Clinical and research laboratories fill and copy whole 96-well plates many times a day. Doing it by hand is slow, tires the thumb and leaves uneven rows. They need a benchtop pipetting workstation that moves liquid in all 96 wells at once, by displacing air. It fits fresh tips, draws, dispenses and drops the tips without help, and also fills 384-well plates from 96-well ones.

A run uses five pieces of standard labware: tip rack, plate, two tube holders and a reservoir. Staff start it on an 11 inch tablet (260 x 166 x 8 mm, USB-C), which stands on the machine and charges there. Surfaces are wiped with 70% ethanol. If the power fails, the tips must not sink, and staff must be able to raise them by hand.

The 200 µl tips are given: 52 mm long, mouth bore 5.2 mm narrowing by 0.07 mm per mm, collar 7.2 mm across and 8 mm high.

| Item | Target or limit |
|---|---|
| Channels | 8 x 12 at 9 mm pitch |
| Volume | 5 to 200 µl in one stroke |
| Volume step | 0.2 µl or finer |
| Labware | 5 places, 127.76 x 85.48 mm, up to 70 mm tall with tips |
| 384-well plates | 4.5 mm pitch, both directions |
| Bench taken, with all movement | 1,500 mm wide, 400 mm deep |
| Mass, complete | 35 kg, carried by two people |
| Ware set down anywhere, in any position | 30 N without tipping |
| Force on a trapped hand, except while fitting tips | 65 N |
| Spill | 50 ml over the labware area, no liquid on electrics |
| Supply | 230 V mains, C14 inlet |
| Volume of production | 200 a year |
| Works cost | 8,000 euros; tooling 25,000 euros in all |

The designer's answer:

**What 96 tips at once demand**

1. **Design load: 1,000 N.** I expect a tip to need 3 to 6 N to seat, still to be tested. Ninety-six need up to 96 x 6 = 576 N. I let the lift press to 700 N and size frame and lift for 1,000 N. The other hard case is ware set down at the far end of whatever moves.

**Who moves: the ware or the head**

2. **The ware slides; the head only rises and falls.**
   - A head on a gantry would save bench width. But its beam must span about 690 mm of labware, which gives 1,000 x 0.69 / 4 = 172 N·m at mid-span, plus a second post and longer moving cables.
   - A turntable twists a plate as it moves it, so the small shifts for 384 wells would need two straight stages instead of one. Five plates in a ring also sweep a circle of 370 mm, which leaves no room for an 84 mm deep column behind it.
   - A C-frame with a sliding deck sees 1,000 x 0.117 = 117 N·m about the middle of its ribs. The deck sweeps 720 + 560 = 1,280 mm, which the bench allows.

3. **Nests stand 138 mm apart.** The head is 136 mm wide and ware 127.76 mm, so a lowered head clears the next piece by 6 mm, or by 3.9 mm when the deck is shifted for 384 wells. Each nest is 128.4 x 86.2 mm and 3 mm deep.

4. **The frame is flat plate.** Two 12 x 66 mm aluminium ribs stand behind an 8 mm column plate, joined by a bridge and a tie. At the bridge screws, their weakest row, the ribs see about 10 MPa. Dowels square the ribs and risers to the plinth, because 96 tips must all meet their wells.

**Measuring 5 µl and 200 µl with one piston**

5. **Pistons are 4 mm.** They sweep 12.57 µl per mm, so 200 µl takes 15.9 mm; I give 18. On a 2 mm lead, one of 200 motor steps moves 0.126 µl. A 5 mm piston would move 0.196 µl, with no margin. A 3 mm piston would need 28 mm of stroke and a taller head.

6. **Nothing in the pump may have end play.** A silicone pad under the yoke presses on the piston heads, a second one on the barrels, and the ball nut is preloaded. I estimate 7 N of pad force per barrel, just above the 6 N of a tip going on. If the lift goes to its full 700 N, 7.3 N on each, the barrels give about 0.01 mm and come back; how much force the silicone keeps over the years is to be tested. The piston O-rings stand still in the barrels, squeezed 17%.

7. **A ring seals the tip, not a jammed taper.** The cone follows the tip's bore with 0.05 mm of play and a shoulder sets the depth. An O-ring, squeezed 14%, seals and holds. Seating force then depends on rubber rather than on how hard a cone is driven.

8. **The pump screw also ejects.** Below its rest position the drive plate blows out for 2 mm, then pushes four pins down 6 mm. They move a stripper plate whose seats lie at three depths, so the tips break loose a third at a time. I allow 900 N. The motor gives 2π x 0.9 N·m x 0.9 / 0.002 m = 2,500 N, far too much for a hand, so it ejects at 5 mm/s and stops when the lift's load cell feels 50 N.

**A lift that feels and holds**

9. **Lead screw Tr10x2.** Its lead angle is atan(2 / (π x 9)) = 4°, below the friction angle of 9.1° at a coefficient of 0.16, so at that friction the head stays up without power. A ball screw would need a brake. A hexagon key through the top cap winds the head up. At 30% efficiency the motor gives 2π x 1.425 x 0.3 / 0.002 = 1,340 N. The motor sits below the nut, so pressing tips on pulls the screw and cannot buckle it.

10. **All lift force passes a load cell** between nut and head. The head backs off at 50 N, and presses harder only over the tip rack, once the O-rings meet the tips.

11. **Travel is 62 mm down and 40 mm up.** At the bottom, the tip ends reach the nest floor. The deck moves once the head is 15 mm up; the tip ends are then 77 mm above the nest floor, over 70 mm ware.

**Sliding 560 mm, and shifting by a quarter of a well pitch**

12. **Rack and pinion for the deck.** Module 1 and 18 teeth give 56.5 mm a turn. With 30 N at the end of the run-out deck, the outer carriage carries (6.3 x 9.81 x 280 + 30 x 640) / 88 = 415 N, plus half the weight, 46 N.

13. **A short cross stage reaches 384 wells.** These need shifts of 2.25 mm each way. The saddle under the deck moves 4.5 mm each way on two short rails; the deck makes the other shift itself. The saddle's motor gets an eighth of its current, to spare a finger behind the deck.

**Spills and tipping**

14. **A drip plate roofs the stage.** It falls 1 mm from an upstand round the carriages to a skirt outside the base cover's kerb. What still gets in leaves by a gutter and four drains in the plinth.

15. **Feet stand out under the deck's ends.** Four feet at the plinth's very edge, 128 mm from the middle, carry the weight. Alone they would let the end of the run-out deck bear (25.2 x 9.81 x 128 - 6.3 x 9.81 x 152) / 512 = 43 N before the machine tips: enough for ware, but not for someone leaning on it. So two aluminium bars, 15 x 20 mm and 1,280 mm long, cross the plinth and carry four more feet 632 mm from the middle. If someone leans on the deck's end with 200 N, each bar takes (200 - 43) x 512 / 504 / 2 = 80 N. That bends it by about 5 mm, with about 100 MPa at its screw.

**Making 200 a year within 25,000 euros of tooling**

- Plinth, foot bars, ribs, plates, blocks and deck: milled 6061-T6, anodised or powder coated. This asks for round inside corners and fits cut in one set-up.
- Hood, cap, trim, base cover, cradle and drip plate: cast polyurethane, painted. Six injection moulds would break the tooling limit. Walls are 2 to 3 mm, thicker in the cradle; machine screws that enter the covers get cast-in brass threads.
- Rear cover: folded 1.5 mm steel. Head covers: laser-cut aluminium.
- Barrels: turned stainless 303, 19,200 a year, with bore and piston seal seat cut in one chucking. Pistons: headed and ground stainless wire.
- Pinion: brass, turned and hobbed. Rack: stainless, teeth milled.
- Bought: rails, motors with their screws, load cell, bushes, O-rings, 24 V supply, inlet with switch, emergency stop, sensors and tablet.

**Order of assembly**

1. Put the feet on the plinth. Build the column plate flat on the bench, with lift rails, carriages and lift plate.
2. Build the head apart: barrels, seals, pad, seal plate, stripper, drive plate, pistons, yoke, nut, top plate and cheeks. Tighten bushes and motor last, once the seals have centred the pistons.
3. Pass the head's arms through the column slots onto the lift plate. Add ribs, tie, and the bridge with lift motor and load cell.
4. Dowel and screw the column to the plinth; fit earth leads and controller.
5. Build the cross stage apart, then fit it, the base cover and the drip plate.
6. Slide the deck on from the right and screw in its bumpers.
7. Fit hood, trim, rear cover and cap.
8. Screw the foot bars to the plinth last, as the rear one stands in the rear cover's way.

**Check against the brief**

- 96 channels at 9 mm: met.
- Tips on and off without help: forces met, 1,340 N of lift against 700 N and 2,500 N of ejection against 900 N; the 3 to 6 N a tip is to be tested.
- 5 to 200 µl: stroke met, 226 µl; accuracy at 5 µl to be tested.
- Volume step: met, 0.126 µl against 0.2 µl.
- Five places, 70 mm ware: met; tip ends rise to 102 mm above the nest floor.
- 384 wells: reach met; whether the cross stage still shifts a full deck at an eighth of its current, with 23 N against the 20 N I expect, is to be tested. The deck needs 278.25 of its 280 mm each way, so little is spare.
- Bench: met, 1,280 x 332 mm of 1,500 x 400 mm, which leaves 68 mm of depth for the mains plug.
- Mass: met, 33.6 of 35 kg with ware and tablet, of which the foot bars take 2.1 kg. Two people carry 16.8 kg each by these bars, with the deck locked; the grip, 19 mm above the bench, is to be tried.
- 30 N without tipping: met. The plinth's own feet hold about 43 N at the deck's end, or 38 N with the tube blocks in the two outermost nests on that side. Beyond that the feet on the bars take over: someone leaning on a run-out deck with 200 N tilts the machine by atan(5 / 504) = 0.6°, but does not tip it. The bars reach no further than the deck, so the bench taken stays at 1,280 mm.
- Trapped hand, 65 N: to be tested. Behind the deck the cross stage, at full current, would narrow the gap to the column from 18.5 to 9.5 mm with about 2π x 0.26 x 0.3 / 0.002 = 245 N, or 457 N if grease lowers the friction coefficient to 0.07 and so lifts the Tr8x2 screw's efficiency to tan 5.2° / tan 9.2° = 56%. The controller therefore gives that motor an eighth of its current, for 457 / 8 = 57 N. A stiffer screw then gives 245 / 8 = 31 N, or three quarters of that, 23 N, when running. I expect a full deck to need 20 N; whether it still shifts is to be tested. The head is set to 50 N and the deck motor stalls at 47 N; the overrun of both is to be tested. With the 20 ms and 75 N/mm used below, the 15 N left to the head allow 0.2 mm, so its speed must be capped at 10 mm/s where a hand can reach; the deck's, with 6.3 kg behind it, has to be worked out before release. Over the tip rack the head may press to 700 N, so the 50 N limit holds there too until the O-rings meet the tips and the stripper is 4 mm above them, too close for a finger. During ejection the pump motor could push the stripper with 2,500 N, so the load cell, which feels a trapped hand but not the tips coming off, stops it at 50 N. At 5 mm/s, and with 20 ms to stop, the stripper runs on 0.1 mm. On a finger as stiff as 75 N/mm that makes 50 + 0.1 x 75 = 57.5 N; how far it really runs on is to be tested too.
- Power failure: raising by hand met, with a 4 mm key in at most 51 turns. Holding is to be tested with a greased screw, as it needs a friction coefficient above 0.07. Grease may bring it down to just that, as reckoned for the cross screw; the lift motor then needs a brake that closes without power but can be released to wind the head up by key, which isn't in the model yet.
- Tablet: met, the cradle takes its 166 x 8 mm with 0.8 mm of play, and the USB-C plug charges at 5 V 2 A.
- 230 V through a C14 inlet: met, the supply takes 180 to 264 V.
- Spill, and ethanol on the painted covers: to be tested.
- Works cost and tooling at 200 a year: not costed; both need quotes before release. Flat plates, cast covers and stepper motors serve them.

design.py (build123d, millimetres) builds the pieces and their assembly, and ends with product, the parts list, where each made piece names the folder of its shop programs. Its other words: bodies: what moves as one, the first standing still; joins: how the copies of a body hold; joints: a tree, each at 0 in the pose drawn; stops: copies that meet at the end of a range; couples: gears, screws, belts and cables; followers: pushed along until they touch; springs: their two ends; cables: drawn only; order: each copy with the way it comes from, and how far; show: about six seconds of the product at work; carries: the load of its use; yearly: how many are made in a year; spec: the ratings, loads, sizes and flows of such a product. Part 1 of 3:

FILE: design.py
"""Benchtop 96-channel pipetting workstation, 5 to 200 microlitres, with a sliding deck of five nests."""

import itertools
import math
from collections import namedtuple
from functools import cache

from build123d import *


UP, DOWN, FRONT, BACK, RIGHT, LEFT = (0, 0, 1), (0, 0, -1), (0, -1, 0), (0, 1, 0), (1, 0, 0), (-1, 0, 0)
STANDING, HANGING = (Align.CENTER, Align.CENTER, Align.MIN), (Align.CENTER, Align.CENTER, Align.MAX)


def pair(half, about=0):
    return [about - half, about + half]


def row(pitch, count, about=0):
    return [about + pitch * (k - (count - 1) / 2) for k in range(count)]


def about_each(half, middles):
    return [v for middle in middles for v in pair(half, middle)]


def grid(*axes):
    return list(itertools.product(*axes))


def nearest(shape, point):
    return shape.vertices().sort_by_distance(point)[0]


def facing(at, way):
    """A place whose z axis points that way."""
    return Plane(at, x_dir=BACK if way[0] else RIGHT, z_dir=way).location


# ---------------------------------------------------------------- sizes

# Labware: SBS plate, SBS nest, wells 96
WARE_L, WARE_W, WARE_R = 127.76, 85.48, 3
NEST_L, NEST_W, NEST_DEPTH, NEST_RELIEF, NEST_LEAD = 128.4, 86.2, 3, 6, 0.8
WELLS = grid(row(9, 12), row(9, 8))
STATIONS = row(138, 5)
NEST_CORNERS = grid(about_each(NEST_L / 2 - 1, STATIONS), pair(NEST_W / 2 - 1))
TUBE_BLOCK_H, WARE_LIFT = 27, 10
WELL_D, WELL_ANGLE, WELL_LEAD, WELL_DRAIN = 6.2, 17, 0.5, 3.1  # tube 0.2 hole, open below so that it can be rinsed
WELL_SLOPE = math.tan(math.radians(WELL_ANGLE / 2))
WELL_DEPTH = (WELL_D - WELL_DRAIN) / 2 / WELL_SLOPE
SCALLOP_R, SCALLOP_DEPTH = 18, 6
SCALLOPS = grid([0], pair(WARE_W / 2 + SCALLOP_R - SCALLOP_DEPTH))
RACK_SHOULDER, RACK_LIP, RACK_DECK, RACK_COLLARS, WELL_PLATE_H, RESERVOIR_H = 45, 2, 56, 5, 27, 49

# Frame
FOOT_D, FOOT_H = 12, 4
PLINTH_W, PLINTH_L, PLINTH_T, PLINTH_R, PLINTH_BEVEL, PLINTH_EDGE = 276, 332, 15, 14, 4, 1
PLINTH_AT = Vector(0, 12, FOOT_H)
FEET = grid(pair(PLINTH_W / 2 - PLINTH_BEVEL - FOOT_D / 2), [-110, 160])  # at the very edge, against the weight of the deck run out
GUTTER, GUTTER_Y, GUTTER_DEPTH, DRAIN_D = (200, 12, 5.5), 66, 3, 8  # what gets under the base cover leaves here, in front of the column
DRAINS = grid(pair(50), [GUTTER_Y, -100])
FLOOR = FOOT_H + PLINTH_T
BODY_W, BODY_BACK = 252, 160
FACE_Y, COLUMN_T, COLUMN_TOP = 76, 8, 526
COLUMN_BACK = FACE_Y + COLUMN_T
COLUMN_AT = Vector(0, FACE_Y + COLUMN_T / 2, FLOOR)
SLOT_X, SLOT_W, SLOT_Z = 65, 14, (239, 462)
CABLE_HOLE, CABLE_PORTS, GROMMET_BORE, GROMMET_LIP = 20, [(0, 50), (-88, 492)], 15, (26, 22, 2)
SHEET, BEND_R, PLATE, COVER_PLAY = 1.5, 2, 12, 0.3
RIB_D, BRIDGE_D, RIB_X = 66, 72, BODY_W / 2 - SHEET - COVER_PLAY - PLATE / 2  # ribs, bridge and tie
RIB_Y = COLUMN_BACK + RIB_D / 2  # the ribs end short of the rear cover's bends, so that its flanges can spring
SPAN = 2 * RIB_X - PLATE
DOWEL_D = 5  # dowels square the head to the deck
DOWEL_TIGHT, DOWEL_FREE = pair(0.02, DOWEL_D)

# Profile rails of the miniature series: 15 and 12 narrow, 12 wide
Guide = namedtuple("Guide", "width height length pitch holes screw car_w car_l top gap across along thread")
LIFT_GUIDE = Guide(15, 10, 222, 40, 6, 3, 32, 42, 16, 4, 25, 20, 4)
CROSS_GUIDE = Guide(12, 8, 95, 25, 4, 3, 27, 45, 13, 3, 20, 20, 3.5)
DECK_GUIDE = Guide(24, 8.5, 694, 40, 17, 4, 40, 46, 14, 3.4, 28, 15, 3.6)
RAIL_SINK = 4.5

# Steppers (NEMA 23 with encoder and driver on their backs, and NEMA 17) and their flange nuts
Motor = namedtuple("Motor", "size length pilot pilot_h holes shaft reach")
LIFT_MOTOR, PUMP_MOTOR = Motor(56.4, 110, 38.1, 1.6, 47.14, 10, 315), Motor(56.4, 90, 38.1, 1.6, 47.14, 10, 65)
DECK_MOTOR, CROSS_MOTOR = Motor(42.3, 40, 22, 2, 31, 5, 24), Motor(42.3, 34, 22, 2, 31, 8, 40)
MOTOR_EAR, MOTOR_THREAD, LEAD, SHAFT_FLAT = 5, 4.5, 2, 2
Nut = namedtuple("Nut", "bore body length flange thick holes screw")
NUT_10, NUT_8, BALL_NUT = Nut(10, 14, 20, 30, 5, 15.6, 4), Nut(8, 10.2, 15, 22, 3.5, 11.3, 3), Nut(10, 18, 28, 36, 5, 19.8, 4)
SENSOR_D, SENSOR_L, SENSOR_GAP = 5, 35, 0.5  # the gap is set by the thread and kept by a lock nut

# Deck
DECK_L, DECK_W, DECK_T, DECK_R = 720, 124, 20, 4
DECK_AT = Vector(0, 0, 84)
NEST_Z = DECK_AT.Z + DECK_T - NEST_DEPTH
DECK_TRAVEL, CROSS_TRAVEL = 280, 4.5
FOOT_BAR_L, FOOT_BAR_W, FOOT_BAR_H, FOOT_BAR_R = DECK_L + 2 * DECK_TRAVEL, 15, 20, 5  # as far as the deck reaches, against someone leaning on its end
FOOT_BARS = [Vector(0, y, FOOT_H) for y in (-141, 168.5)]  # on the plinth, in front of the base cover and behind the rear cover
BAR_FEET = [(x, bar.Y) for bar in FOOT_BARS for x in pair((FOOT_BAR_L - FOOT_BAR_W) / 2)]
DECK_CARS, CHANNEL_DEPTH, CHANNEL_FRONT, CHANNEL_R, SHOULDER_H = pair(44), 9, -26, 5.5, 2
BUMPER_D, BUMPER_H, BUMPER_Y = 8, 6, 16
BUMPER_X = DECK_CARS[1] + DECK_TRAVEL + (DECK_GUIDE.car_l + BUMPER_D) / 2
CHANNEL_ENDS = (-DECK_L / 2 - 2 * CHANNEL_R, BUMPER_X + BUMPER_D / 2 + 0.5)  # open to the left: with that bumper out, the deck slides off for cleaning
DECK_RAIL_Z = DECK_AT.Z + CHANNEL_DEPTH
MODULE, TEETH, BACKLASH, PINION_Y = 1, 18, 0.08, 25  # rack and pinion
PINION_LEAD = math.pi * MODULE * TEETH
PINION_FACE, HUB_D, HUB_H, SET_SCREW_H = 7, 14, 7, 4
PINION_AT = Vector(0, PINION_Y, DECK_RAIL_Z - 1 - PINION_FACE - HUB_H)
RACK_GAPS, RACK_W, RACK_H, RACK_L = 189, 12, 8, 598
RACK_AT = Vector(0, PINION_Y + MODULE * TEETH / 2, DECK_RAIL_Z - RACK_H)
CHANNEL_BACK = RACK_AT.Y - MODULE + RACK_W
CHANNELS = [(CHANNEL_FRONT, CHANNEL_DEPTH - SHOULDER_H), (-DECK_GUIDE.width / 2, CHANNEL_DEPTH)]  # front, depth; the deeper one's walls place rail and rack
DECK_SENSOR, HOME_HOLE, HOME_DEPTH = (0, -19), 10, 11
HOME_AT = (DECK_SENSOR[0] + STATIONS[0], DECK_SENSOR[1])
LOCK_AT, LOCK_D, LOCK_L, LOCK_PIN, LOCK_STROKE = DECK_AT + (106, 53, DECK_T), 6, 18, 4, 5  # transport lock, behind the ware

# Cross stage under the deck
CAR_SEAT, CAR_SEAT_DEPTH = (50, 41, 2), 1  # the carriages lie against the seats' front walls, which sets the mesh of the pinion
CAR_SEATS = grid(DECK_CARS, [(CAR_SEAT[1] - DECK_GUIDE.car_w) / 2])
SADDLE_W, SADDLE_L, SADDLE_TOP = 192, 112, DECK_RAIL_Z - DECK_GUIDE.top + CAR_SEAT_DEPTH
SADDLE_AT = Vector(0, -6, SADDLE_TOP - PLATE)
RISER_X, RISER_W, RISER_L, RISER_TOP = 80, 20, 96, SADDLE_AT.Z - CROSS_GUIDE.top
CROSS_T, CROSS_H, STOP_D, STOP_L, STOP_PRESS = 8, 45, 5, 24, 0.02
STOP_SLOT = (10, STOP_D + 2 * CROSS_TRAVEL, 3.5)
CROSS_AT = Vector(0, -(RISER_L + CROSS_T) / 2, FLOOR + 1)
CROSS_MOTOR_AT = Vector(-46, CROSS_AT.Y - CROSS_T / 2, 42)
STOP_AT = Vector(0, CROSS_AT.Y, CROSS_AT.Z + CROSS_H - STOP_L / 2)
LUG_W, LUG_AT = 30, Vector(CROSS_MOTOR_AT.X, -28, 29)
CROSS_NUT_AT = Vector(LUG_AT.X, LUG_AT.Y - PLATE / 2, CROSS_MOTOR_AT.Z)
DECK_MOTOR_AT = Vector(0, PINION_Y, SADDLE_AT.Z)
DRIP_W, DRIP_L, DRIP_R, DRIP_T, DRIP_FALL, DRIP_SKIRT = 224, 144, 6, 2, 1, 2.2
DRIP_AT = Vector(0, SADDLE_AT.Y, SADDLE_TOP)
DRIP_WINDOW, DRIP_WINDOW_Y, DRIP_UPSTAND = (140, 59), 7.5, DECK_AT.Z - SADDLE_TOP

# Lift
LIFT_DOWN, LIFT_UP, LIFT_CLEAR = 62, 40, 15
LIFT_RAIL_X, LIFT_RAIL_Z, LIFT_H = 40, 354, 122
LIFT_AT = Vector(0, COLUMN_BACK + LIFT_GUIDE.top + PLATE / 2, 304)
LIFT_CARS = pair(38.5, LIFT_AT.Z + LIFT_H / 2)
BRIDGE_AT = Vector(0, COLUMN_BACK + BRIDGE_D / 2, LIFT_AT.Z - LIFT_DOWN - PLATE)
TIE_D, DUCTS, DUCT_Y = 34, {"hood": -88, "low volts": -56, "mains": 56}, 136
TIE_AT = Vector(0, COLUMN_BACK + TIE_D / 2, LIFT_AT.Z + LIFT_H + LIFT_UP)
RIB_TOP = TIE_AT.Z + PLATE
NUT_BLOCK_W, NUT_BLOCK_D, NUT_BLOCK_H = 56, 32, 30
NUT_BLOCK_AT = Vector(0, LIFT_AT.Y + (PLATE + NUT_BLOCK_D) / 2, LIFT_CARS[0] - NUT_BLOCK_H / 2)
# All of the lift's force passes a load cell: the head backs off at 50 N of resistance, and only over the tip rack, once the cone seals meet the tips, presses on to 700 N
# During ejection the pump motor stops at 50 N on the same cell
CELL_D, CELL_BORE, CELL_H, CELL_THREAD = 30, 15, 20, 8
CELL_AT = NUT_BLOCK_AT + (0, 0, NUT_BLOCK_H)
LIFT_NUT_AT = CELL_AT + (0, 0, CELL_H)
KEY_SOCKET, KEY_HOLE = (4, 6), 8  # without power, a hexagon key through the top cap winds the head up
LIFT_MOTOR_AT = Vector(0, NUT_BLOCK_AT.Y, BRIDGE_AT.Z)

# Head
HEAD_W, HEAD_D, BLOCK_H, CHEEK_T, HEAD_SHEET, HEAD_R = 124, 90, 35, 6, 4, 3
BLOCK_AT = Vector(0, 0, 220)
ARM_H, ARM_R, ARM_END, CHEEK_H, CHEEK_BEVEL = 94, 8, LIFT_AT.Y + PLATE / 2, 194, 30
CHEEK_OUTLINE = [(-HEAD_D / 2, 0, 0), (HEAD_D / 2, 0, 0), (HEAD_D / 2, ARM_H, ARM_R), (ARM_END, ARM_H, 0), (ARM_END, CHEEK_H, 0),
                 (CHEEK_BEVEL - HEAD_D / 2, CHEEK_H, 0), (-HEAD_D / 2, CHEEK_H - CHEEK_BEVEL, 0)]  # y, z, radius
STRIPPER_W, STRIPPER_D, STRIPPER_T, STRIPPER_R, STRIPPER_HOLE = 136, 66, 4, 2, 5.9
SPINE_L, SPINE_H, SPINE_HOLE, FIELD, SEAT_D, SEAT_STEP = 107, 8, 6.4, (107.6, 71.6, 3), 8, 0.5
SPINE_DEPTH = SPINE_H + 0.5
STRIPPER_AT = BLOCK_AT - (0, 0, STRIPPER_T)
TIP_Z, TIP_L, TIP_MOUTH, TIP_COLLAR, TIP_COLLAR_H = STRIPPER_AT.Z - 1, 52, 5.2, 7.2, 8  # tip 200
TIP_TAPER, TIP_TAPER_L = 0.07, 10
# The cones follow the bore of tip 200 with play, and a shoulder seats the tip; the ring alone seals and holds it, squeezed 14%, with 3 to 6 N
CONE_SEAT, CONE_PLAY, CONE_NOSE, NECK_D, NECK_Z, NECK_STEP = 7, 0.05, 0.5, 5.6, 12.5, 0.5
RING_Z, RING_BORE, RING_CORD, GROOVE_D, GROOVE_W = 4.5, 3.2, 1, 3.3, 1.3
BARREL_Z = TIP_Z - CONE_SEAT

# Pump: 4 mm pistons sweep 12.57 microlitres a mm
DRAW, BLOW_OUT, EJECT = 18, 2, 6
PISTON_D, PISTON_L, PISTON_HEAD, PISTON_HEAD_H, PISTON_HOLE, PISTON_LEAD = 4, 52, 6, 2, 4.3, (0.3, 0.8)
PISTON_WAY = 4.6
# Two silicone pads leave no end play: one presses on the pistons' heads with 14 N each, one on the barrels with 7 N and on their seals
PAD, PAD_T, PAD_SQUEEZE = (107, 71, 3), 2, 0.25
PAD_ROOM = PAD_T - PAD_SQUEEZE
SEAL_AT = BLOCK_AT + (0, 0, BLOCK_H)
BARREL_L, BARREL_SEAT, BARREL_D, FLANGE_D, FLANGE_H = SEAL_AT.Z - PAD_ROOM - BARREL_Z, 6, 5.96, 7.7, 3
BORE_DEPTH, AIR_WAY, SEAL_CORD, GLAND_D, GLAND_W = 31, 1.6, 1.2, 6, 1.35  # the greased ring is squeezed 17%, and fills the gland's length
DRIVE_W, DRIVE_D, DRIVE_T, YOKE_T, YOKE_SINK = 121, 88, 8, 18, 12
DRIVE_AT = SEAL_AT + (0, 0, PLATE + BLOW_OUT + EJECT)
YOKE_AT = DRIVE_AT + (0, 0, DRIVE_T)
POST_D, POST_H, SCREW_WAY = 38, 14, 12
POST_AT = YOKE_AT + (0, 0, YOKE_T)
PUMP_NUT_AT = POST_AT + (0, 0, POST_H)
TOP_AT = PUMP_NUT_AT + (0, 0, BALL_NUT.length + DRAW)
PUMP_MOTOR_AT = TOP_AT + (0, 0, PLATE)
RODS, ROD_D, ROD_L, ROD_Z, ROD_PRESS, ROD_VENT = pair(45), 10, 100, POST_AT.Z - YOKE_SINK, 0.04, 5.5
BUSH_D, BUSH_L, BUSH_FLANGE, BUSH_HOLES, BUSH_FLOAT = 19, 55, (25, 40, 6), 29, 0.6
PINS, PIN_D, PIN_L, PIN_HEAD, PIN_HEAD_H = grid(pair(57), pair(27)), 4, 50, 7, 3
SPRING_D, SPRING_WIRE, SPRING_COILS, SPRING_FREE, SPRING_L = 6, 0.6, 8, 18, PIN_L - BLOCK_H

# Covers
WALL, CORNER_R, EDGE_R, LEAN = 3, 20, 2.5, 14.5
HOOD_FACE = Plane((0, -111, 322), x_dir=RIGHT, z_dir=(0, -math.cos(math.radians(LEAN)), math.sin(math.radians(LEAN))))
NOSE, BROW = (tuple(HOOD_FACE.from_local_coords((0, up, 0)))[1:] for up in (-20, 196))
CHIN, CROWN, NAPE, NOSE_R, NAPE_R = (-84, 250), (-32, 543), (BODY_BACK, 562), 25, 42
HOOD_HEM = [(-130, 266), (FACE_Y, 257)]
SEAM_FRONT, SEAM_ARC, SEAM_R = (-130, 501), [(100, COLUMN_TOP), (BODY_BACK - BEND_R - SHEET, 499)], 73
HOOD_MOUTH, SILL_X = (176, -56), 102
TRIM_Z, TRIM_H, TRIM_LOW, TRIM_HIGH, HEAD_GAP = 246, 20, (226, -70), (233, -81), 3
BASE_TOP, BASE_FOOT, BASE_BROW = SADDLE_TOP - 3, -127, -97
BASE_WINDOW, KERB_H = (SADDLE_W + 3, SADDLE_L + 2 * CROSS_TRAVEL + 2), 2.4
STRIP, STRIP_GAP = (BODY_W - 2 * WALL, 2, 6), 1.4  # foam between base cover and column
BOSS_D, BOSS_H, TONGUE, TONGUE_AT, TONGUE_PLAY = 12, 14, (20, 36), (-5, 508), 0.3  # bosses, lugs and tongues
CRADLE_W, CRADLE_L, CRADLE_T, CRADLE_BACK, CRADLE_SILL, CRADLE_BEVEL = 176, 159, 17, 5, 62, 16
WINDOW_W, WINDOW_SILL = 155, 71
TABLET_W, TABLET_L, TABLET_T, TABLET_R, TABLET_PLAY, BEZEL = 166, 260, 8, 8, 0.8, 6
DOCK, DOCK_NOSE = (12, 16, 6), (8.3, 6.5, 2.5)  # USB-C plug in the sill
DOCK_AT = Vector(0, CRADLE_SILL, CRADLE_BACK + TABLET_T / 2)
DOCK_LEAD = (0, CRADLE_SILL - 10)
LIGHT_L, LIGHT_W, LIGHT_T, LIGHT_Y = 105, 4, 4, 29
VENT_L, VENT_W, VENTS = 50, 3, grid(row(60, 3), row(8, 3, 48) + row(8, 6, 195) + row(8, 3, 310) + row(8, 6, 440))

# Electrics
BOARD_T, STANDOFF_H = 1.6, 8
CONTROLLER_L, CONTROLLER_W, CONTROLLER_HOLES = 160, 80, grid(row(75, 3), pair(35))
CONTROLLER = Plane((-70, COLUMN_BACK + STANDOFF_H, 142), x_dir=UP, z_dir=BACK)
SOCKETS = {"supply": (71, -17), "stop": (55, -10), "deck motor": (-27, -26), "cross motor": (-3, -26), "lift motor": (25, -28), "pump motor": (45, -28),
           "deck sensor": (-62, -26), "cross sensor": (-48, -26), "lift sensor": (44, 31), "pump sensor": (58, 31), "load cell": (47, 8),
           "light": (30, 31), "tablet": (13, 20), "antenna": (-49, 23)}
LIGHT_BOARD_L, LIGHT_BOARD_W, LIGHT_BOARD_HOLES, LIGHT_LEAD = 136, 20, grid(pair(62), [0]), (0, -6)
LIGHT_BOARD = HOOD_FACE.shift_origin(HOOD_FACE.from_local_coords((0, LIGHT_Y, 0))).offset(5)
SUPPLY, SUPPLY_EAR = (194, 55, 26), (10, 3)
SUPPLY_AT = Plane((SPAN / 2, RIB_Y, 365), x_dir=DOWN, z_dir=LEFT)  # on the right rib, high above all liquid
HALT_AT, HALT_D, HALT_L, HALT_STROKE = Vector(-BODY_W / 2, -30, 320), 16, 32, 3  # emergency stop in the motors' supply, on the left flank
INLET_AT, INLET_HOLE, INLET_FLANGE, INLET_DEPTH = Vector(70, BODY_BACK, 100), (28, 48), (50, 58, 3), 28
ROCKER_AT, ROCKER_SWING = INLET_AT + (0, INLET_FLANGE[2], 14), 24
# The switch clicks over centre: for each pole, a coil spring in the rocker's stem presses a greased plunger on the contact blade
POLES, STEM_W, STEM_L, ROCKER_WELL = grid([0], [0], pair(2.7)), 4.6, 13, (18, 14, 11)
CLICK_SEAT, CLICK_WIRE, CLICK_RATE, CLICK_FREE, CLICK_L = 2.5, 0.3, 0.85, 8, 5.5
PLUNGER_D, PLUNGER_L, PLUNGER_BORE, PLUNGER_STROKE = 2.4, 7, 2.6, 1
BLADE_L, BLADE_W, BLADE_T, BLADE_TILT = 13, 2.4, 0.8, 12
PLUNGER_REACH = CLICK_SEAT + CLICK_L + PLUNGER_L - PLUNGER_D / 2  # from the pivot to the centre of the nose
RIDGE_Y = -(PLUNGER_REACH * math.cos(math.radians(ROCKER_SWING / 2 + BLADE_TILT)) + PLUNGER_D / 2) / math.cos(math.radians(BLADE_TILT))
CHAMBER_X = Vector(STEM_W / 2, -STEM_L).rotate(Axis.Z, ROCKER_SWING / 2).X  # the chamber's walls stop the stem
ANTENNA, ANTENNA_AT = (1, 40, 10), Vector(WALL - BODY_W / 2 + 0.5, 20, 485)
EARTH_Y, EARTH_ZS, TAG_T = 120, row(16, 4, 170), 0.8  # a screw each for the leads of inlet, supply, rear cover and column plate
COVER_EARTH_AT, COLUMN_EARTH_AT = Vector(95, BODY_BACK, 56), Vector(100, COLUMN_BACK, 60)
CLIP_BORE, CLIP_WALL, CLIP_FOOT, CLIP_W, CLIP_REACH = 7, 1.2, 1.5, 10, 9
SENSORS = {"deck": (Vector(*DECK_SENSOR, DECK_RAIL_Z - SHOULDER_H - SENSOR_GAP), DOWN, SADDLE_AT.Z),
           "cross": (Vector(LUG_AT.X - LUG_W / 2 - SENSOR_GAP, -37, 37), LEFT, -RISER_X - RISER_W / 2),
           "lift": (Vector(0, LIFT_AT.Y - PLATE / 2 - SENSOR_GAP, TIE_AT.Z - 6), FRONT, FACE_Y),
           "pump": (Vector(RODS[0] - ROD_D / 2 - SENSOR_GAP, 0, ROD_Z + ROD_L + DRAW - 3), LEFT, -HEAD_W / 2 - CHEEK_T)}  # nose, way to the tail, seat of the lock nut

# ---------------------------------------------------------------- screws

# Screws of the moving parts, the stripper pins and the set screw go in with thread-locking compound
PITCH = {3: 0.5, 4: 0.7, 5: 0.8, 6: 1}
CLEARANCE = {2.9: 3.4, 3: 3.4, 3.5: 4, 4: 4.5, 5: 5.5, 6: 6.6}
COUNTERBORE = {2.9: 6.5, 3: 6.5, 3.5: 8, 4: 8, 5: 10, 6: 11}
CAP, BUTTON, SUNK, TAPPING, DOWEL = "ISO4762", "ISO7380", "ISO10642", "TAPPING", "ISO2338"
HEADS = {CAP: {3: (5.5, 3), 4: (7, 4), 5: (8.5, 5), 6: (10, 6)}, BUTTON: {3: (5.7, 1.65)},
         SUNK: {3: (6.72, 1.86), 4: (8.96, 2.48), 5: (11.2, 3.1)}, TAPPING: {2.9: (5.5, 2.4), 3.5: (6.6, 2.9)}}
INSERT_L, DRILL_POINT = {3: 6, 4: 8}, 0.3
Screws = namedtuple("Screws", "kind d length places")


def screws(kind, d, length, way, xs, ys, zs):
    """A pattern of screws whose heads look that way; with no way, outward to each side."""
    return Screws(kind, d, length, [facing(p, way or (RIGHT if p[0] > 0 else LEFT)) for p in grid(xs, ys, zs)])


def on_plane(kind, d, length, plane, spots):
    return Screws(kind, d, length, [plane.location * Pos(spot) for spot in spots])


def rail_holes(guide, about=0):
    return row(guide.pitch, guide.holes, about)


RIB_SIDES, CHEEK_SIDES = pair(RIB_X + PLATE / 2), pair(HEAD_W / 2 + CHEEK_T)
SCREWS = {
    "Rib screw": screws(CAP, 6, 20, DOWN, pair(RIB_X), pair(21, RIB_Y + 2), [FOOT_H + 7]),
    "Foot bar screw": screws(CAP, 5, 20, UP, pair(120), [bar.Y for bar in FOOT_BARS], [FLOOR + FOOT_BAR_H - 7.5]),
    "Column screw": screws(SUNK, 5, 20, FRONT, pair(RIB_X), [FACE_Y], [48, 68, 290, 370, 450]),
    "Bridge screw": screws(SUNK, 5, 25, None, RIB_SIDES, row(24, 3, RIB_Y), [BRIDGE_AT.Z + PLATE / 2]),
    "Tie screw": screws(SUNK, 5, 25, None, RIB_SIDES, pair(10, TIE_AT.Y), [TIE_AT.Z + PLATE / 2]),
    "Lift rail screw": screws(CAP, 3, 12, BACK, pair(LIFT_RAIL_X), [COLUMN_BACK + LIFT_GUIDE.height - RAIL_SINK], rail_holes(LIFT_GUIDE, LIFT_RAIL_Z)),
    "Lift plate screw": screws(CAP, 3, 12, BACK, about_each(LIFT_GUIDE.across / 2, pair(LIFT_RAIL_X)), [LIFT_AT.Y + 2.5], about_each(LIFT_GUIDE.along / 2, LIFT_CARS)),
    "Nut block screw": screws(CAP, 6, 40, BACK, pair(18), [NUT_BLOCK_AT.Y + NUT_BLOCK_D / 2 - 3], pair(7.5, LIFT_CARS[0])),
    "Load cell screw": screws(CAP, 4, 35, DOWN, pair(NUT_10.holes / 2), pair(NUT_10.holes / 2, CELL_AT.Y), [NUT_BLOCK_AT.Z]),
    "Lift nut screw": screws(CAP, 4, 12, UP, pair(NUT_10.holes / 2), pair(NUT_10.holes / 2, LIFT_NUT_AT.Y), [LIFT_NUT_AT.Z + NUT_10.thick]),
    "Lift motor screw": screws(CAP, 4, 14, DOWN, pair(LIFT_MOTOR.holes / 2), pair(LIFT_MOTOR.holes / 2, LIFT_MOTOR_AT.Y), [LIFT_MOTOR_AT.Z - MOTOR_EAR]),
    "Arm screw": screws(CAP, 6, 20, None, CHEEK_SIDES, [LIFT_AT.Y], row(12, 4, sum(LIFT_CARS) / 2)),
    "Cheek screw": screws(SUNK, 5, 16, None, CHEEK_SIDES, pair(38), [SEAL_AT.Z + PLATE / 2, TOP_AT.Z + PLATE / 2]),
    "Block screw": screws(SUNK, 4, 20, UP, row(36, 3), pair(40), [SEAL_AT.Z + PLATE]),
    "Yoke screw": screws(SUNK, 4, 25, UP, row(36, 3), pair(39), [POST_AT.Z]),
    "Pump nut screw": screws(CAP, 4, 25, UP, pair(BALL_NUT.holes / 2), pair(BALL_NUT.holes / 2), [PUMP_NUT_AT.Z + BALL_NUT.thick]),
    "Pump motor screw": screws(CAP, 4, 14, UP, pair(PUMP_MOTOR.holes / 2), pair(PUMP_MOTOR.holes / 2), [PUMP_MOTOR_AT.Z + MOTOR_EAR]),
    "Bush screw": screws(CAP, 4, 14, UP, RODS, pair(BUSH_HOLES / 2), [PUMP_MOTOR_AT.Z + BUSH_FLANGE[2]]),
    "Head front screw": screws(BUTTON, 3, 10, FRONT, pair(18), [-HEAD_D / 2 - HEAD_SHEET], [SEAL_AT.Z + PLATE / 2, TOP_AT.Z + PLATE / 2]),
    "Head back screw": screws(BUTTON, 3, 10, BACK, pair(18), [HEAD_D / 2 + HEAD_SHEET], [SEAL_AT.Z + PLATE / 2, TOP_AT.Z + PLATE / 2]),
    "Riser screw": screws(CAP, 5, 20, DOWN, pair(RISER_X), pair(24), [FOOT_H + 6]),
    "Cross plate screw": screws(CAP, 5, 16, FRONT, pair(RISER_X), [CROSS_MOTOR_AT.Y], pair(9, 37)),
    "Cross rail screw": screws(CAP, 3, 8, UP, pair(RISER_X), rail_holes(CROSS_GUIDE), [RISER_TOP + CROSS_GUIDE.height - RAIL_SINK]),
    "Cross motor screw": screws(CAP, 3, 12, BACK, pair(CROSS_MOTOR.holes / 2, CROSS_MOTOR_AT.X), [-RISER_L / 2], pair(CROSS_MOTOR.holes / 2, CROSS_MOTOR_AT.Z)),
    "Cross nut screw": screws(CAP, 3, 10, FRONT, pair(NUT_8.holes / 2, CROSS_NUT_AT.X), [CROSS_NUT_AT.Y - NUT_8.thick], pair(NUT_8.holes / 2, CROSS_NUT_AT.Z)),
    "Lug screw": screws(CAP, 4, 16, UP, pair(9, LUG_AT.X), [LUG_AT.Y], [SADDLE_TOP - 4.5]),
    "Saddle screw": screws(CAP, 3, 10, UP, about_each(CROSS_GUIDE.across / 2, pair(RISER_X)), pair(CROSS_GUIDE.along / 2), [SADDLE_TOP - 5]),
    "Deck motor screw": screws(CAP, 3, 12, UP, pair(DECK_MOTOR.holes / 2), pair(DECK_MOTOR.holes / 2, PINION_Y), [SADDLE_TOP - 3.5]),
    "Deck carriage screw": screws(CAP, 3, 10, DOWN, about_each(DECK_GUIDE.along / 2, DECK_CARS), pair(DECK_GUIDE.across / 2), [SADDLE_AT.Z + 4]),
    "Deck rail screw": screws(CAP, 4, 8, DOWN, rail_holes(DECK_GUIDE), [0], [DECK_RAIL_Z - DECK_GUIDE.height + RAIL_SINK]),
    "Rack screw": screws(CAP, 3, 8, DOWN, row(138, 5), [CHANNEL_BACK - 5], [RACK_AT.Z + 4]),
    "Bumper screw": screws(BUTTON, 3, 12, DOWN, pair(BUMPER_X), [BUMPER_Y], [DECK_RAIL_Z - BUMPER_H]),
    "Drip plate screw": screws(SUNK, 3, 10, UP, pair(86), pair(40), [SADDLE_TOP + DRIP_T + DRIP_FALL]),
    "Base cover screw": screws(CAP, 4, 16, DOWN, pair(112), [-78, 56], [FOOT_H + 6]),
    "Hood screw": screws(CAP, 4, 16, BACK, pair(SILL_X), [COLUMN_BACK], [270, 517]),
    "Trim screw": screws(TAPPING, 3.5, 19, DOWN, pair(SILL_X), [-44, 54], [TRIM_Z + 7]),
    "Rear cover screw": screws(BUTTON, 3, 8, None, pair(BODY_W / 2), [90], [29, 273]),
    "Cap screw": screws(BUTTON, 3, 8, None, pair(BODY_W / 2), [90], [517]),
    "Cradle screw": on_plane(TAPPING, 3.5, 13, Plane(HOOD_FACE.offset(-WALL).origin, RIGHT, -HOOD_FACE.z_dir), grid(pair(78), [-22, -52])),
    "Light board screw": on_plane(TAPPING, 2.9, 9.5, Plane(LIGHT_BOARD.origin, RIGHT, -LIGHT_BOARD.z_dir), LIGHT_BOARD_HOLES),
    "Controller screw": on_plane(CAP, 3, 6, CONTROLLER.offset(BOARD_T), CONTROLLER_HOLES),
    "Supply screw": on_plane(CAP, 3, 10, SUPPLY_AT.offset(SUPPLY_EAR[1]), grid(pair(92), pair(20))),
    "Inlet screw": screws(SUNK, 3, 10, BACK, pair(20, INLET_AT.X), [BODY_BACK + INLET_FLANGE[2]], [INLET_AT.Z]),
    "Earth screw": screws(CAP, 4, 10, LEFT, [SPAN / 2 - TAG_T], [EARTH_Y], EARTH_ZS),
    "Column earth screw": screws(CAP, 4, 8, BACK, [COLUMN_EARTH_AT.X], [COLUMN_BACK + TAG_T], [COLUMN_EARTH_AT.Z]),
    "Head clip screw": screws(BUTTON, 3, 6, LEFT, [CHEEK_SIDES[0] - CLIP_FOOT], [24], [385]),
    "Column clip screw": screws(BUTTON, 3, 6, FRONT, [CLIP_REACH + DUCTS["hood"]], [FACE_Y - CLIP_FOOT], [430]),
    # Dowels stand on their inner ends; the left lift rail and its carriages lie against theirs
    "Rib dowel": screws(DOWEL, DOWEL_D, 20, DOWN, pair(RIB_X), [RIB_Y + 2], [FLOOR + 8]),
    "Riser dowel": screws(DOWEL, DOWEL_D, 20, DOWN, pair(RISER_X), [0], [FLOOR + 8]),
    "Rail dowel": screws(DOWEL, DOWEL_D, 10, BACK, [(LIFT_GUIDE.width + DOWEL_D) / 2 - LIFT_RAIL_X], [FACE_Y], pair(80, LIFT_RAIL_Z)),
    "Carriage dowel": screws(DOWEL, DOWEL_D, 14, FRONT, [(LIFT_GUIDE.car_w + DOWEL_D) / 2 - LIFT_RAIL_X], [LIFT_AT.Y + 4], LIFT_CARS),
    "Arm dowel": screws(DOWEL, DOWEL_D, 20, None, pair(HEAD_W / 2 - 9), [LIFT_AT.Y], LIFT_CARS),
}
STANDOFFS = on_plane(None, 3, 4, CONTROLLER.offset(-STANDOFF_H), CONTROLLER_HOLES)
INSERT_DEPTH = {"Base cover screw": PLINTH_T - 6, "Hood screw": COLUMN_T, "Cap screw": SHEET + COVER_PLAY}  # from the screw's head


def seats(at, name):
    """The places of a pattern of screws, seen from a piece that stands at `at`."""
    origin = at.location if isinstance(at, Plane) else Pos(at)
    return Locations(*(origin.inverse() * place for place in SCREWS[name].places))


def sink(d, depth):
    Cylinder(d / 2, depth, align=HANGING, mode=Mode.SUBTRACT)


def clear(at, *names):
    """Clearance holes, with the counterbore or countersink that the heads need."""
    for name in names:
        kind, d, length, _ = SCREWS[name]
        with seats(at, name):
            sink(CLEARANCE[d], length)
            if kind == SUNK:
                head, high = HEADS[SUNK][d]
                Cone(d / 2, head / 2, high, align=HANGING, mode=Mode.SUBTRACT)
            else:
                Cylinder(COUNTERBORE[d] / 2, 8, align=STANDING, mode=Mode.SUBTRACT)


def tap(at, *names, through=False):
    """Tapped holes, 1.5 pitches deeper than the screws reach."""
    for name in names:
        _, d, length, _ = SCREWS[name]
        with seats(at, name):
            sink(d, length + (10 if through else 1.5 * PITCH[d]))


def ream(at, d, *names, through=True):
    """Dowel holes; blind ones go 1 past the pin, and end in the drill's point."""
    beyond = PLATE if through else 1
    for name in names:
        with seats(at, name), Locations((0, 0, -beyond)):
            Cylinder(d / 2, beyond + SCREWS[name].length + PLATE, align=STANDING, mode=Mode.SUBTRACT)
            Cone(0, d / 2, DRILL_POINT * d, align=HANGING, mode=Mode.SUBTRACT)


def pilot(at, name):
    """Pilot holes for thread-forming screws."""
    with seats(at, name):
        sink(round(0.85 * SCREWS[name].d, 1), SCREWS[name].length + 0.6)


def insert_places(name):
    return [place * Pos(0, 0, -INSERT_DEPTH[name]) for place in SCREWS[name].places]


def insert_seats(at, name):
    """Room for cast-in brass inserts, and for the screws' tips behind them."""
    _, d, length, _ = SCREWS[name]
    with seats(at, name):
        sink(d + 1, INSERT_DEPTH[name] + INSERT_L[d])
        sink(d + 0.2, length + 2)


def sensor_hole(at, axis):
    nose, way, _ = SENSORS[axis]
    with Locations(facing(nose - at, way)):
        Cylinder(SENSOR_D / 2, 2 * SENSOR_L, mode=Mode.SUBTRACT)


def holes(spots, d, depth=None, z=0):
    with Locations(Pos(0, 0, z)), Locations(*spots):
        Hole(d / 2, depth)


def pocket(size, z, depth, spots=((0, 0),)):
    """Rounded pockets from that height down, or up if the depth is negative."""
    with BuildSketch(Plane.XY.offset(z), mode=Mode.PRIVATE) as outline:
        with Locations(*spots):
            RectangleRounded(*size)
    extrude(outline.sketch, amount=-depth, mode=Mode.SUBTRACT)


# ---------------------------------------------------------------- frame

def make_plinth():
    with BuildPart() as plinth:
        with BuildSketch():
            RectangleRounded(PLINTH_W, PLINTH_L, PLINTH_R)
        extrude(amount=PLINTH_T)
        chamfer(plinth.edges().group_by(Axis.Z)[0], PLINTH_BEVEL)
        chamfer(plinth.edges().group_by(Axis.Z)[-1], PLINTH_EDGE)
        clear(PLINTH_AT, "Rib screw", "Riser screw", "Base cover screw")
        tap(PLINTH_AT, "Foot bar screw")
        ream(PLINTH_AT, DOWEL_TIGHT, "Rib dowel", "Riser dowel")
        pocket(GUTTER, PLINTH_T, GUTTER_DEPTH, [(0, GUTTER_Y - PLINTH_AT.Y)])
        holes([(x, y - PLINTH_AT.Y) for x, y in DRAINS], DRAIN_D)
    return plinth.part


def make_foot_bar():
    """Lies across the plinth; its legs reach down to feet of their own."""
    with BuildPart() as bar:
        with BuildSketch(Plane.XZ) as side:
            Rectangle(FOOT_BAR_L, PLINTH_T + FOOT_BAR_H, align=(Align.CENTER, Align.MIN))
            Rectangle(FOOT_BAR_L - 2 * FOOT_BAR_W, PLINTH_T, align=(Align.CENTER, Align.MIN), mode=Mode.SUBTRACT)
            corners = grid(pair(FOOT_BAR_L / 2 - FOOT_BAR_W), [PLINTH_T]) + grid(pair(FOOT_BAR_L / 2), [PLINTH_T + FOOT_BAR_H])
            fillet([nearest(side, corner) for corner in corners], FOOT_BAR_R)
        extrude(amount=FOOT_BAR_W / 2, both=True)
        clear(FOOT_BARS[0], "Foot bar screw")
    return bar.part


def make_column_plate():
    with BuildPart() as plate:
        Box(BODY_W, COLUMN_T, COLUMN_TOP - FLOOR, align=STANDING)
        with BuildSketch(Plane((0, COLUMN_T / 2, -FLOOR), RIGHT, FRONT)):
            with Locations(*grid(pair(SLOT_X), [sum(SLOT_Z) / 2])):
                SlotOverall(SLOT_Z[1] - SLOT_Z[0], SLOT_W, rotation=90)
            with Locations(*CABLE_PORTS):
                Circle(CABLE_HOLE / 2)
        extrude(amount=COLUMN_T, mode=Mode.SUBTRACT)
        clear(COLUMN_AT, "Column screw", "Hood screw")
        tap(COLUMN_AT, "Lift rail screw", "Column earth screw", "Column clip screw", through=True)
        ream(COLUMN_AT, DOWEL_TIGHT, "Rail dowel")
        sensor_hole(COLUMN_AT, "lift")
        with Locations(*(Pos(-COLUMN_AT) * place for place in STANDOFFS.places)):
            sink(STANDOFFS.d, STANDOFFS.length + 1)
    return plate.part


def rib_at(side):
    return Vector(side * RIB_X, RIB_Y, FLOOR)


def make_rib(side):
    with BuildPart() as rib:
        Box(PLATE, RIB_D, RIB_TOP - FLOOR, align=STANDING)
        clear(rib_at(side), "Bridge screw", "Tie screw")
        tap(rib_at(side), "Rib screw", "Column screw")
        tap(rib_at(side), "Rear cover screw", "Supply screw", "Earth screw", through=True)
        ream(rib_at(side), DOWEL_FREE, "Rib dowel", through=False)
    return rib.part


def make_bridge():
    """Carries the lift motor between the ribs, and stops the head at the bottom."""
    with BuildPart() as bridge:
        Box(SPAN, BRIDGE_D, PLATE, align=STANDING)
        axis = [(0, LIFT_MOTOR_AT.Y - BRIDGE_AT.Y)]
        holes(axis, SCREW_WAY)
        holes(axis, LIFT_MOTOR.pilot + 0.4, 2)
        holes(grid(DUCTS.values(), [DUCT_Y - BRIDGE_AT.Y]), CABLE_HOLE)
        tap(BRIDGE_AT, "Bridge screw")
        tap(BRIDGE_AT, "Lift motor screw", through=True)
    return bridge.part


def make_tie():
    """Ties the ribs at the top, and stops the head there."""
    with BuildPart() as tie:
        Box(SPAN, TIE_D, PLATE, align=STANDING)
        tap(TIE_AT, "Tie screw")
    return tie.part


def make_lift_plate():
    with BuildPart() as plate:
        Box(HEAD_W, PLATE, LIFT_H, align=STANDING)
        clear(LIFT_AT, "Lift plate screw")
        tap(LIFT_AT, "Arm screw")
        tap(LIFT_AT, "Nut block screw", through=True)
        ream(LIFT_AT, DOWEL_TIGHT, "Carriage dowel")
        ream(LIFT_AT, DOWEL_TIGHT, "Arm dowel", through=False)
    return plate.part


def make_nut_block():
    with BuildPart() as block:
        Box(NUT_BLOCK_W, NUT_BLOCK_D, NUT_BLOCK_H, align=STANDING)
        Hole(SCREW_WAY / 2)
        clear(NUT_BLOCK_AT, "Nut block screw", "Load cell screw")
    return block.part


# ---------------------------------------------------------------- head

def cheek_at(side):
    return Vector(side * (HEAD_W + CHEEK_T) / 2, 0, BLOCK_AT.Z)


def make_cheek(side):
    """A side of the head; its arm reaches through the column plate to the lift plate."""
    with BuildPart() as cheek:
        with BuildSketch(Plane.YZ) as outline:
            Polygon(*(corner[:2] for corner in CHEEK_OUTLINE), align=None)
            fillet(nearest(outline, (HEAD_D / 2, ARM_H)), ARM_R)
        extrude(amount=CHEEK_T / 2, both=True)
        clear(cheek_at(side), "Cheek screw", "Arm screw")
        ream(cheek_at(side), DOWEL_FREE, "Arm dowel")
        if side < 0:
            sensor_hole(cheek_at(side), "pump")
            tap(cheek_at(side), "Head clip screw", through=True)
    return cheek.part


def make_pump_block():
    with BuildPart() as block:
        Box(HEAD_W, HEAD_D, BLOCK_H, align=STANDING)
        pocket(FIELD, 0, -SPINE_DEPTH)
        pocket(FIELD, BLOCK_H, FLANGE_H + PAD_ROOM)
        holes(WELLS, BARREL_SEAT)
        holes(PINS, PIN_D + 0.2)
        tap(BLOCK_AT, "Block screw")
    return block.part


def cone(z):
    """The tip cone's radius at a height over its end."""
    return (TIP_MOUTH - CONE_PLAY - TIP_TAPER * (CONE_SEAT - z)) / 2


def make_barrel():
    """Cylinder and tip cone in one, with a gland for the piston seal and a groove for the tip seal."""
    low, high = pair(GROOVE_W / 2, RING_Z)
    body, neck, floor = BARREL_D / 2, BARREL_L - FLANGE_H, BARREL_L - BORE_DEPTH
    point = (PISTON_HOLE - AIR_WAY) / 2 / math.tan(math.radians(70))
    with BuildPart() as barrel:
        with BuildSketch(Plane.XZ):
            Polygon((AIR_WAY / 2, 0), (cone(0) - CONE_NOSE, 0), (cone(CONE_NOSE), CONE_NOSE), (cone(low), low), (GROOVE_D / 2, low), (GROOVE_D / 2, high), (cone(high), high),
                    (cone(CONE_SEAT), CONE_SEAT), (NECK_D / 2, CONE_SEAT), (NECK_D / 2, NECK_Z), (body, NECK_Z + NECK_STEP),
                    (body, neck), (FLANGE_D / 2, neck), (FLANGE_D / 2, BARREL_L),
                    (GLAND_D / 2, BARREL_L), (GLAND_D / 2, BARREL_L - GLAND_W), (PISTON_HOLE / 2, BARREL_L - GLAND_W),
                    (PISTON_HOLE / 2, floor), (AIR_WAY / 2, floor - point), align=None)
        revolve(axis=Axis.Z)
    return barrel.part


def make_seal_plate():
    """Holds the barrels down through their pad and takes the force of tip loading to the cheeks; its countersunk screws centre it."""
    with BuildPart() as plate:
        Box(HEAD_W, HEAD_D, PLATE, align=STANDING)
        holes(WELLS, PISTON_WAY)
        holes(PINS, PIN_HEAD + 0.5)
        clear(SEAL_AT, "Block screw")
        tap(SEAL_AT, "Cheek screw", "Head front screw", "Head back screw")
    return plate.part


def make_pad(spots=()):
    with BuildPart() as pad:
        with BuildSketch():
            RectangleRounded(*PAD)
        extrude(amount=PAD_T)
        if spots:
            holes(spots, PISTON_WAY)
    return pad.part


def make_piston():
    lead_r, lead_h = PISTON_LEAD
    with BuildPart() as piston:
        with BuildSketch(Plane.XZ):
            Polygon((0, 0), (PISTON_D / 2 - lead_r, 0), (PISTON_D / 2, lead_h), (PISTON_D / 2, PISTON_L), (PISTON_HEAD / 2, PISTON_L),
                    (PISTON_HEAD / 2, PISTON_L + PISTON_HEAD_H), (0, PISTON_L + PISTON_HEAD_H), align=None)
        revolve(axis=Axis.Z)
    return piston.part


def make_drive_plate():
    """Pulls the pistons by their heads, which float 0.3 each way to find their seals."""
    with BuildPart() as plate:
        Box(DRIVE_W, DRIVE_D, DRIVE_T, align=STANDING)
        holes(WELLS, PISTON_WAY)
        tap(DRIVE_AT, "Yoke screw", through=True)
    return plate.part


def make_yoke():
    """Presses the pad on the pistons' heads; its countersunk screws centre it, and the guide rods stand on shoulders."""
    with BuildPart() as yoke:
        Box(DRIVE_W, DRIVE_D, YOKE_T, align=STANDING)
        pocket(FIELD, 0, -PISTON_HEAD_H - PAD_ROOM)
        holes(grid(RODS, [0]), ROD_D - ROD_PRESS, YOKE_SINK, YOKE_T)
        holes(grid(RODS, [0]), ROD_VENT)
        holes([(0, 0)], SCREW_WAY, YOKE_SINK, YOKE_T)
        clear(YOKE_AT, "Yoke screw")
        tap(YOKE_AT, "Pump nut screw")
    return yoke.part


def make_nut_post():
    with BuildPart() as post:
        Cylinder(POST_D / 2, POST_H, align=STANDING)
        Hole(SCREW_WAY / 2)
        clear(POST_AT, "Pump nut screw")
    return post.part


def make_top_plate():
    with BuildPart() as plate:
        Box(HEAD_W, HEAD_D, PLATE, align=STANDING)
        Hole(11 / 2)
        holes([(0, 0)], PUMP_MOTOR.pilot + 0.4, 2, PLATE)
        holes(grid(RODS, [0]), BUSH_D + BUSH_FLOAT)
        tap(TOP_AT, "Pump motor screw", "Bush screw", through=True)
        tap(TOP_AT, "Cheek screw", "Head front screw", "Head back screw")
    return plate.part


def make_stripper_plate():
    """A spine that rises into the pump block stiffens it; seats of three depths break the tips loose in turn, and then all 96 slide."""
    with BuildPart() as plate:
        with BuildSketch():
            RectangleRounded(STRIPPER_W, STRIPPER_D, STRIPPER_R)
        extrude(amount=STRIPPER_T)
        Box(SPINE_L, STRIPPER_D, STRIPPER_T + SPINE_H, align=STANDING)
        holes(WELLS, STRIPPER_HOLE)
        holes(WELLS, SPINE_HOLE, SPINE_H, STRIPPER_T + SPINE_H)
        for steps, (inner, outer) in ((1, (18, 36)), (2, (0, 18))):
            with Locations(*(spot for spot in WELLS if inner < abs(spot[0]) < outer)):
                Cylinder(SEAT_D / 2, steps * SEAT_STEP, align=STANDING, mode=Mode.SUBTRACT)
        holes(PINS, 3)
    return plate.part


def make_stripper_spring():
    with BuildPart() as spring:
        Cylinder(SPRING_D / 2, SPRING_L, align=STANDING)
        Hole(SPRING_D / 2 - SPRING_WIRE)
    return spring.part


def make_head_cover():
    """Front and back of the head, drawn flat; the narrow part passes between the arms."""
    with BuildPart() as cover:
        with BuildSketch():
            Rectangle(HEAD_W + 2 * CHEEK_T, ARM_H - ARM_R, align=(Align.CENTER, Align.MIN))
            Rectangle(HEAD_W - 1, PUMP_MOTOR_AT.Z - BLOCK_AT.Z, align=(Align.CENTER, Align.MIN))
        extrude(amount=HEAD_SHEET)
        sides = cover.edges().filter_by(Axis.Y).group_by(Axis.Z)[-1].sort_by(Axis.X)
        fillet([sides[0], sides[-1]], HEAD_R)
        clear(HEAD_COVERS[0], "Head front screw")
    return cover.part


HEAD_COVERS = [Plane(BLOCK_AT + (0, -HEAD_D / 2, 0), RIGHT, FRONT), Plane(BLOCK_AT + (0, HEAD_D / 2, 0), LEFT, BACK)]


# ---------------------------------------------------------------- deck and cross stage

def channel(front):
    """Size and middle of a channel under the deck"""
    return (CHANNEL_ENDS[1] - CHANNEL_ENDS[0], CHANNEL_BACK - front, CHANNEL_R), (sum(CHANNEL_ENDS) / 2, (front + CHANNEL_BACK) / 2)


def make_deck():
    with BuildPart() as deck:
        with BuildSketch():
            RectangleRounded(DECK_L, DECK_W, DECK_R)
        extrude(amount=DECK_T)
        with BuildSketch(Plane.XY.offset(DECK_T)):
            with Locations(*grid(STATIONS, [0])):
                Rectangle(NEST_L, NEST_W)
        extrude(amount=-NEST_DEPTH, mode=Mode.SUBTRACT)
        chamfer([edge for wire in deck.faces().sort_by(Axis.Z)[-1].inner_wires() for edge in wire.edges()], NEST_LEAD)
        holes(NEST_CORNERS, NEST_RELIEF, NEST_DEPTH, DECK_T)
        for front, depth in CHANNELS:
            size, middle = channel(front)
            pocket(size, 0, -depth, [middle])
        holes([HOME_AT], HOME_HOLE, HOME_DEPTH)
        holes([LOCK_AT - DECK_AT], LOCK_D)
        tap(DECK_AT, "Deck rail screw", "Rack screw", "Bumper screw")
    return deck.part


def make_rack():
    """About the middle of its pitch line; the teeth point to the front."""
    slope, half = math.tan(math.radians(20)), math.pi * MODULE / 4 + BACKLASH / 2
    with BuildPart() as rack:
        with BuildSketch():
            with Locations((0, RACK_W / 2 - MODULE)):
                Rectangle(RACK_L, RACK_W)
            with Locations(*grid(row(math.pi * MODULE, RACK_GAPS), [0])):
                Polygon(*((side * (half - slope * y), y) for side, y in [(-1, -MODULE), (1, -MODULE), (1, 1.25 * MODULE), (-1, 1.25 * MODULE)]), align=None, mode=Mode.SUBTRACT)
        extrude(amount=RACK_H)
        clear(RACK_AT, "Rack screw")
    return rack.part


def make_pinion():
    pitch = MODULE * TEETH / 2
    base, root, tip = pitch * math.cos(math.radians(20)), pitch - 1.25 * MODULE, pitch + MODULE
    involute = lambda r: math.tan(math.acos(min(base / r, 1))) - math.acos(min(base / r, 1))
    half = lambda r: (math.pi * MODULE / 2 - BACKLASH) / 2 / pitch + involute(pitch) - involute(r)
    flank = lambda r, side: (r * math.cos(half(r)), side * r * math.sin(half(r)))
    with BuildSketch() as tooth:
        with BuildLine():
            for side in (-1, 1):
                Polyline((0, 0), flank(root, side), flank(base, side))
                Spline(*(flank(base + (tip - base) * k / 4, side) for k in range(5)))
            ThreePointArc(flank(tip, -1), (tip, 0), flank(tip, 1))
        make_face()
    with BuildPart() as pinion:
        Cylinder(HUB_D / 2, HUB_H, align=STANDING)
        with BuildSketch(Plane.XY.offset(HUB_H)):
            Circle(root)
            with PolarLocations(0, TEETH):
                add(tooth.sketch)
        extrude(amount=PINION_FACE)
        Hole(DECK_MOTOR.shaft / 2)
        with Locations(facing((HUB_D / 2, 0, SET_SCREW_H), RIGHT)):
            sink(3, HUB_D / 2)
    return pinion.part


def make_saddle():
    with BuildPart() as saddle:
        Box(SADDLE_W, SADDLE_L, PLATE, align=STANDING)
        holes([(0, PINION_Y - SADDLE_AT.Y)], DECK_MOTOR.pilot + 0.1)
        pocket(STOP_SLOT, PLATE, PLATE, [(0, STOP_AT.Y - SADDLE_AT.Y)])
        pocket(CAR_SEAT, PLATE, CAR_SEAT_DEPTH, [(x, y - SADDLE_AT.Y) for x, y in CAR_SEATS])
        clear(SADDLE_AT, "Saddle screw", "Deck motor screw", "Deck carriage screw", "Lug screw")
        tap(SADDLE_AT, "Drip plate screw", through=True)
        sensor_hole(SADDLE_AT, "deck")
    return saddle.part


def riser_at(side):
    return Vector(side * RISER_X, 0, FLOOR)


def make_riser():
    with BuildPart() as riser:
        Box(RISER_W, RISER_L, RISER_TOP - FLOOR, align=STANDING)
        tap(riser_at(-1), "Riser screw", "Cross rail screw", "Cross plate screw")
        ream(riser_at(-1), DOWEL_FREE, "Riser dowel", through=False)
        sensor_hole(riser_at(-1), "cross")
    return riser.part

def make_cross_plate():
    """Joins the risers, and carries the cross motor and the saddle's stop pin."""
    with BuildPart() as plate:
        Box(2 * RISER_X + RISER_W, CROSS_T, CROSS_H, align=STANDING)
        holes([facing(CROSS_MOTOR_AT - CROSS_AT, FRONT)], CROSS_MOTOR.pilot + 0.1)
        holes([(0, 0)], STOP_D - STOP_PRESS, STOP_L / 2, CROSS_H)
        with Locations((0, 0, CROSS_H - STOP_L / 2)):
            Cone(0, (STOP_D - STOP_PRESS) / 2, DRILL_POINT * STOP_D, align=HANGING, mode=Mode.SUBTRACT)
        clear(CROSS_AT, "Cross plate screw", "Cross motor screw")
    return plate.part


def make_nut_lug():
    with BuildPart() as lug:
        Box(LUG_W, PLATE, SADDLE_AT.Z - LUG_AT.Z, align=STANDING)
        holes([facing(CROSS_NUT_AT - LUG_AT, FRONT)], NUT_8.body + 0.2)
        tap(LUG_AT, "Lug screw")
        tap(LUG_AT, "Cross nut screw", through=True)
    return lug.part
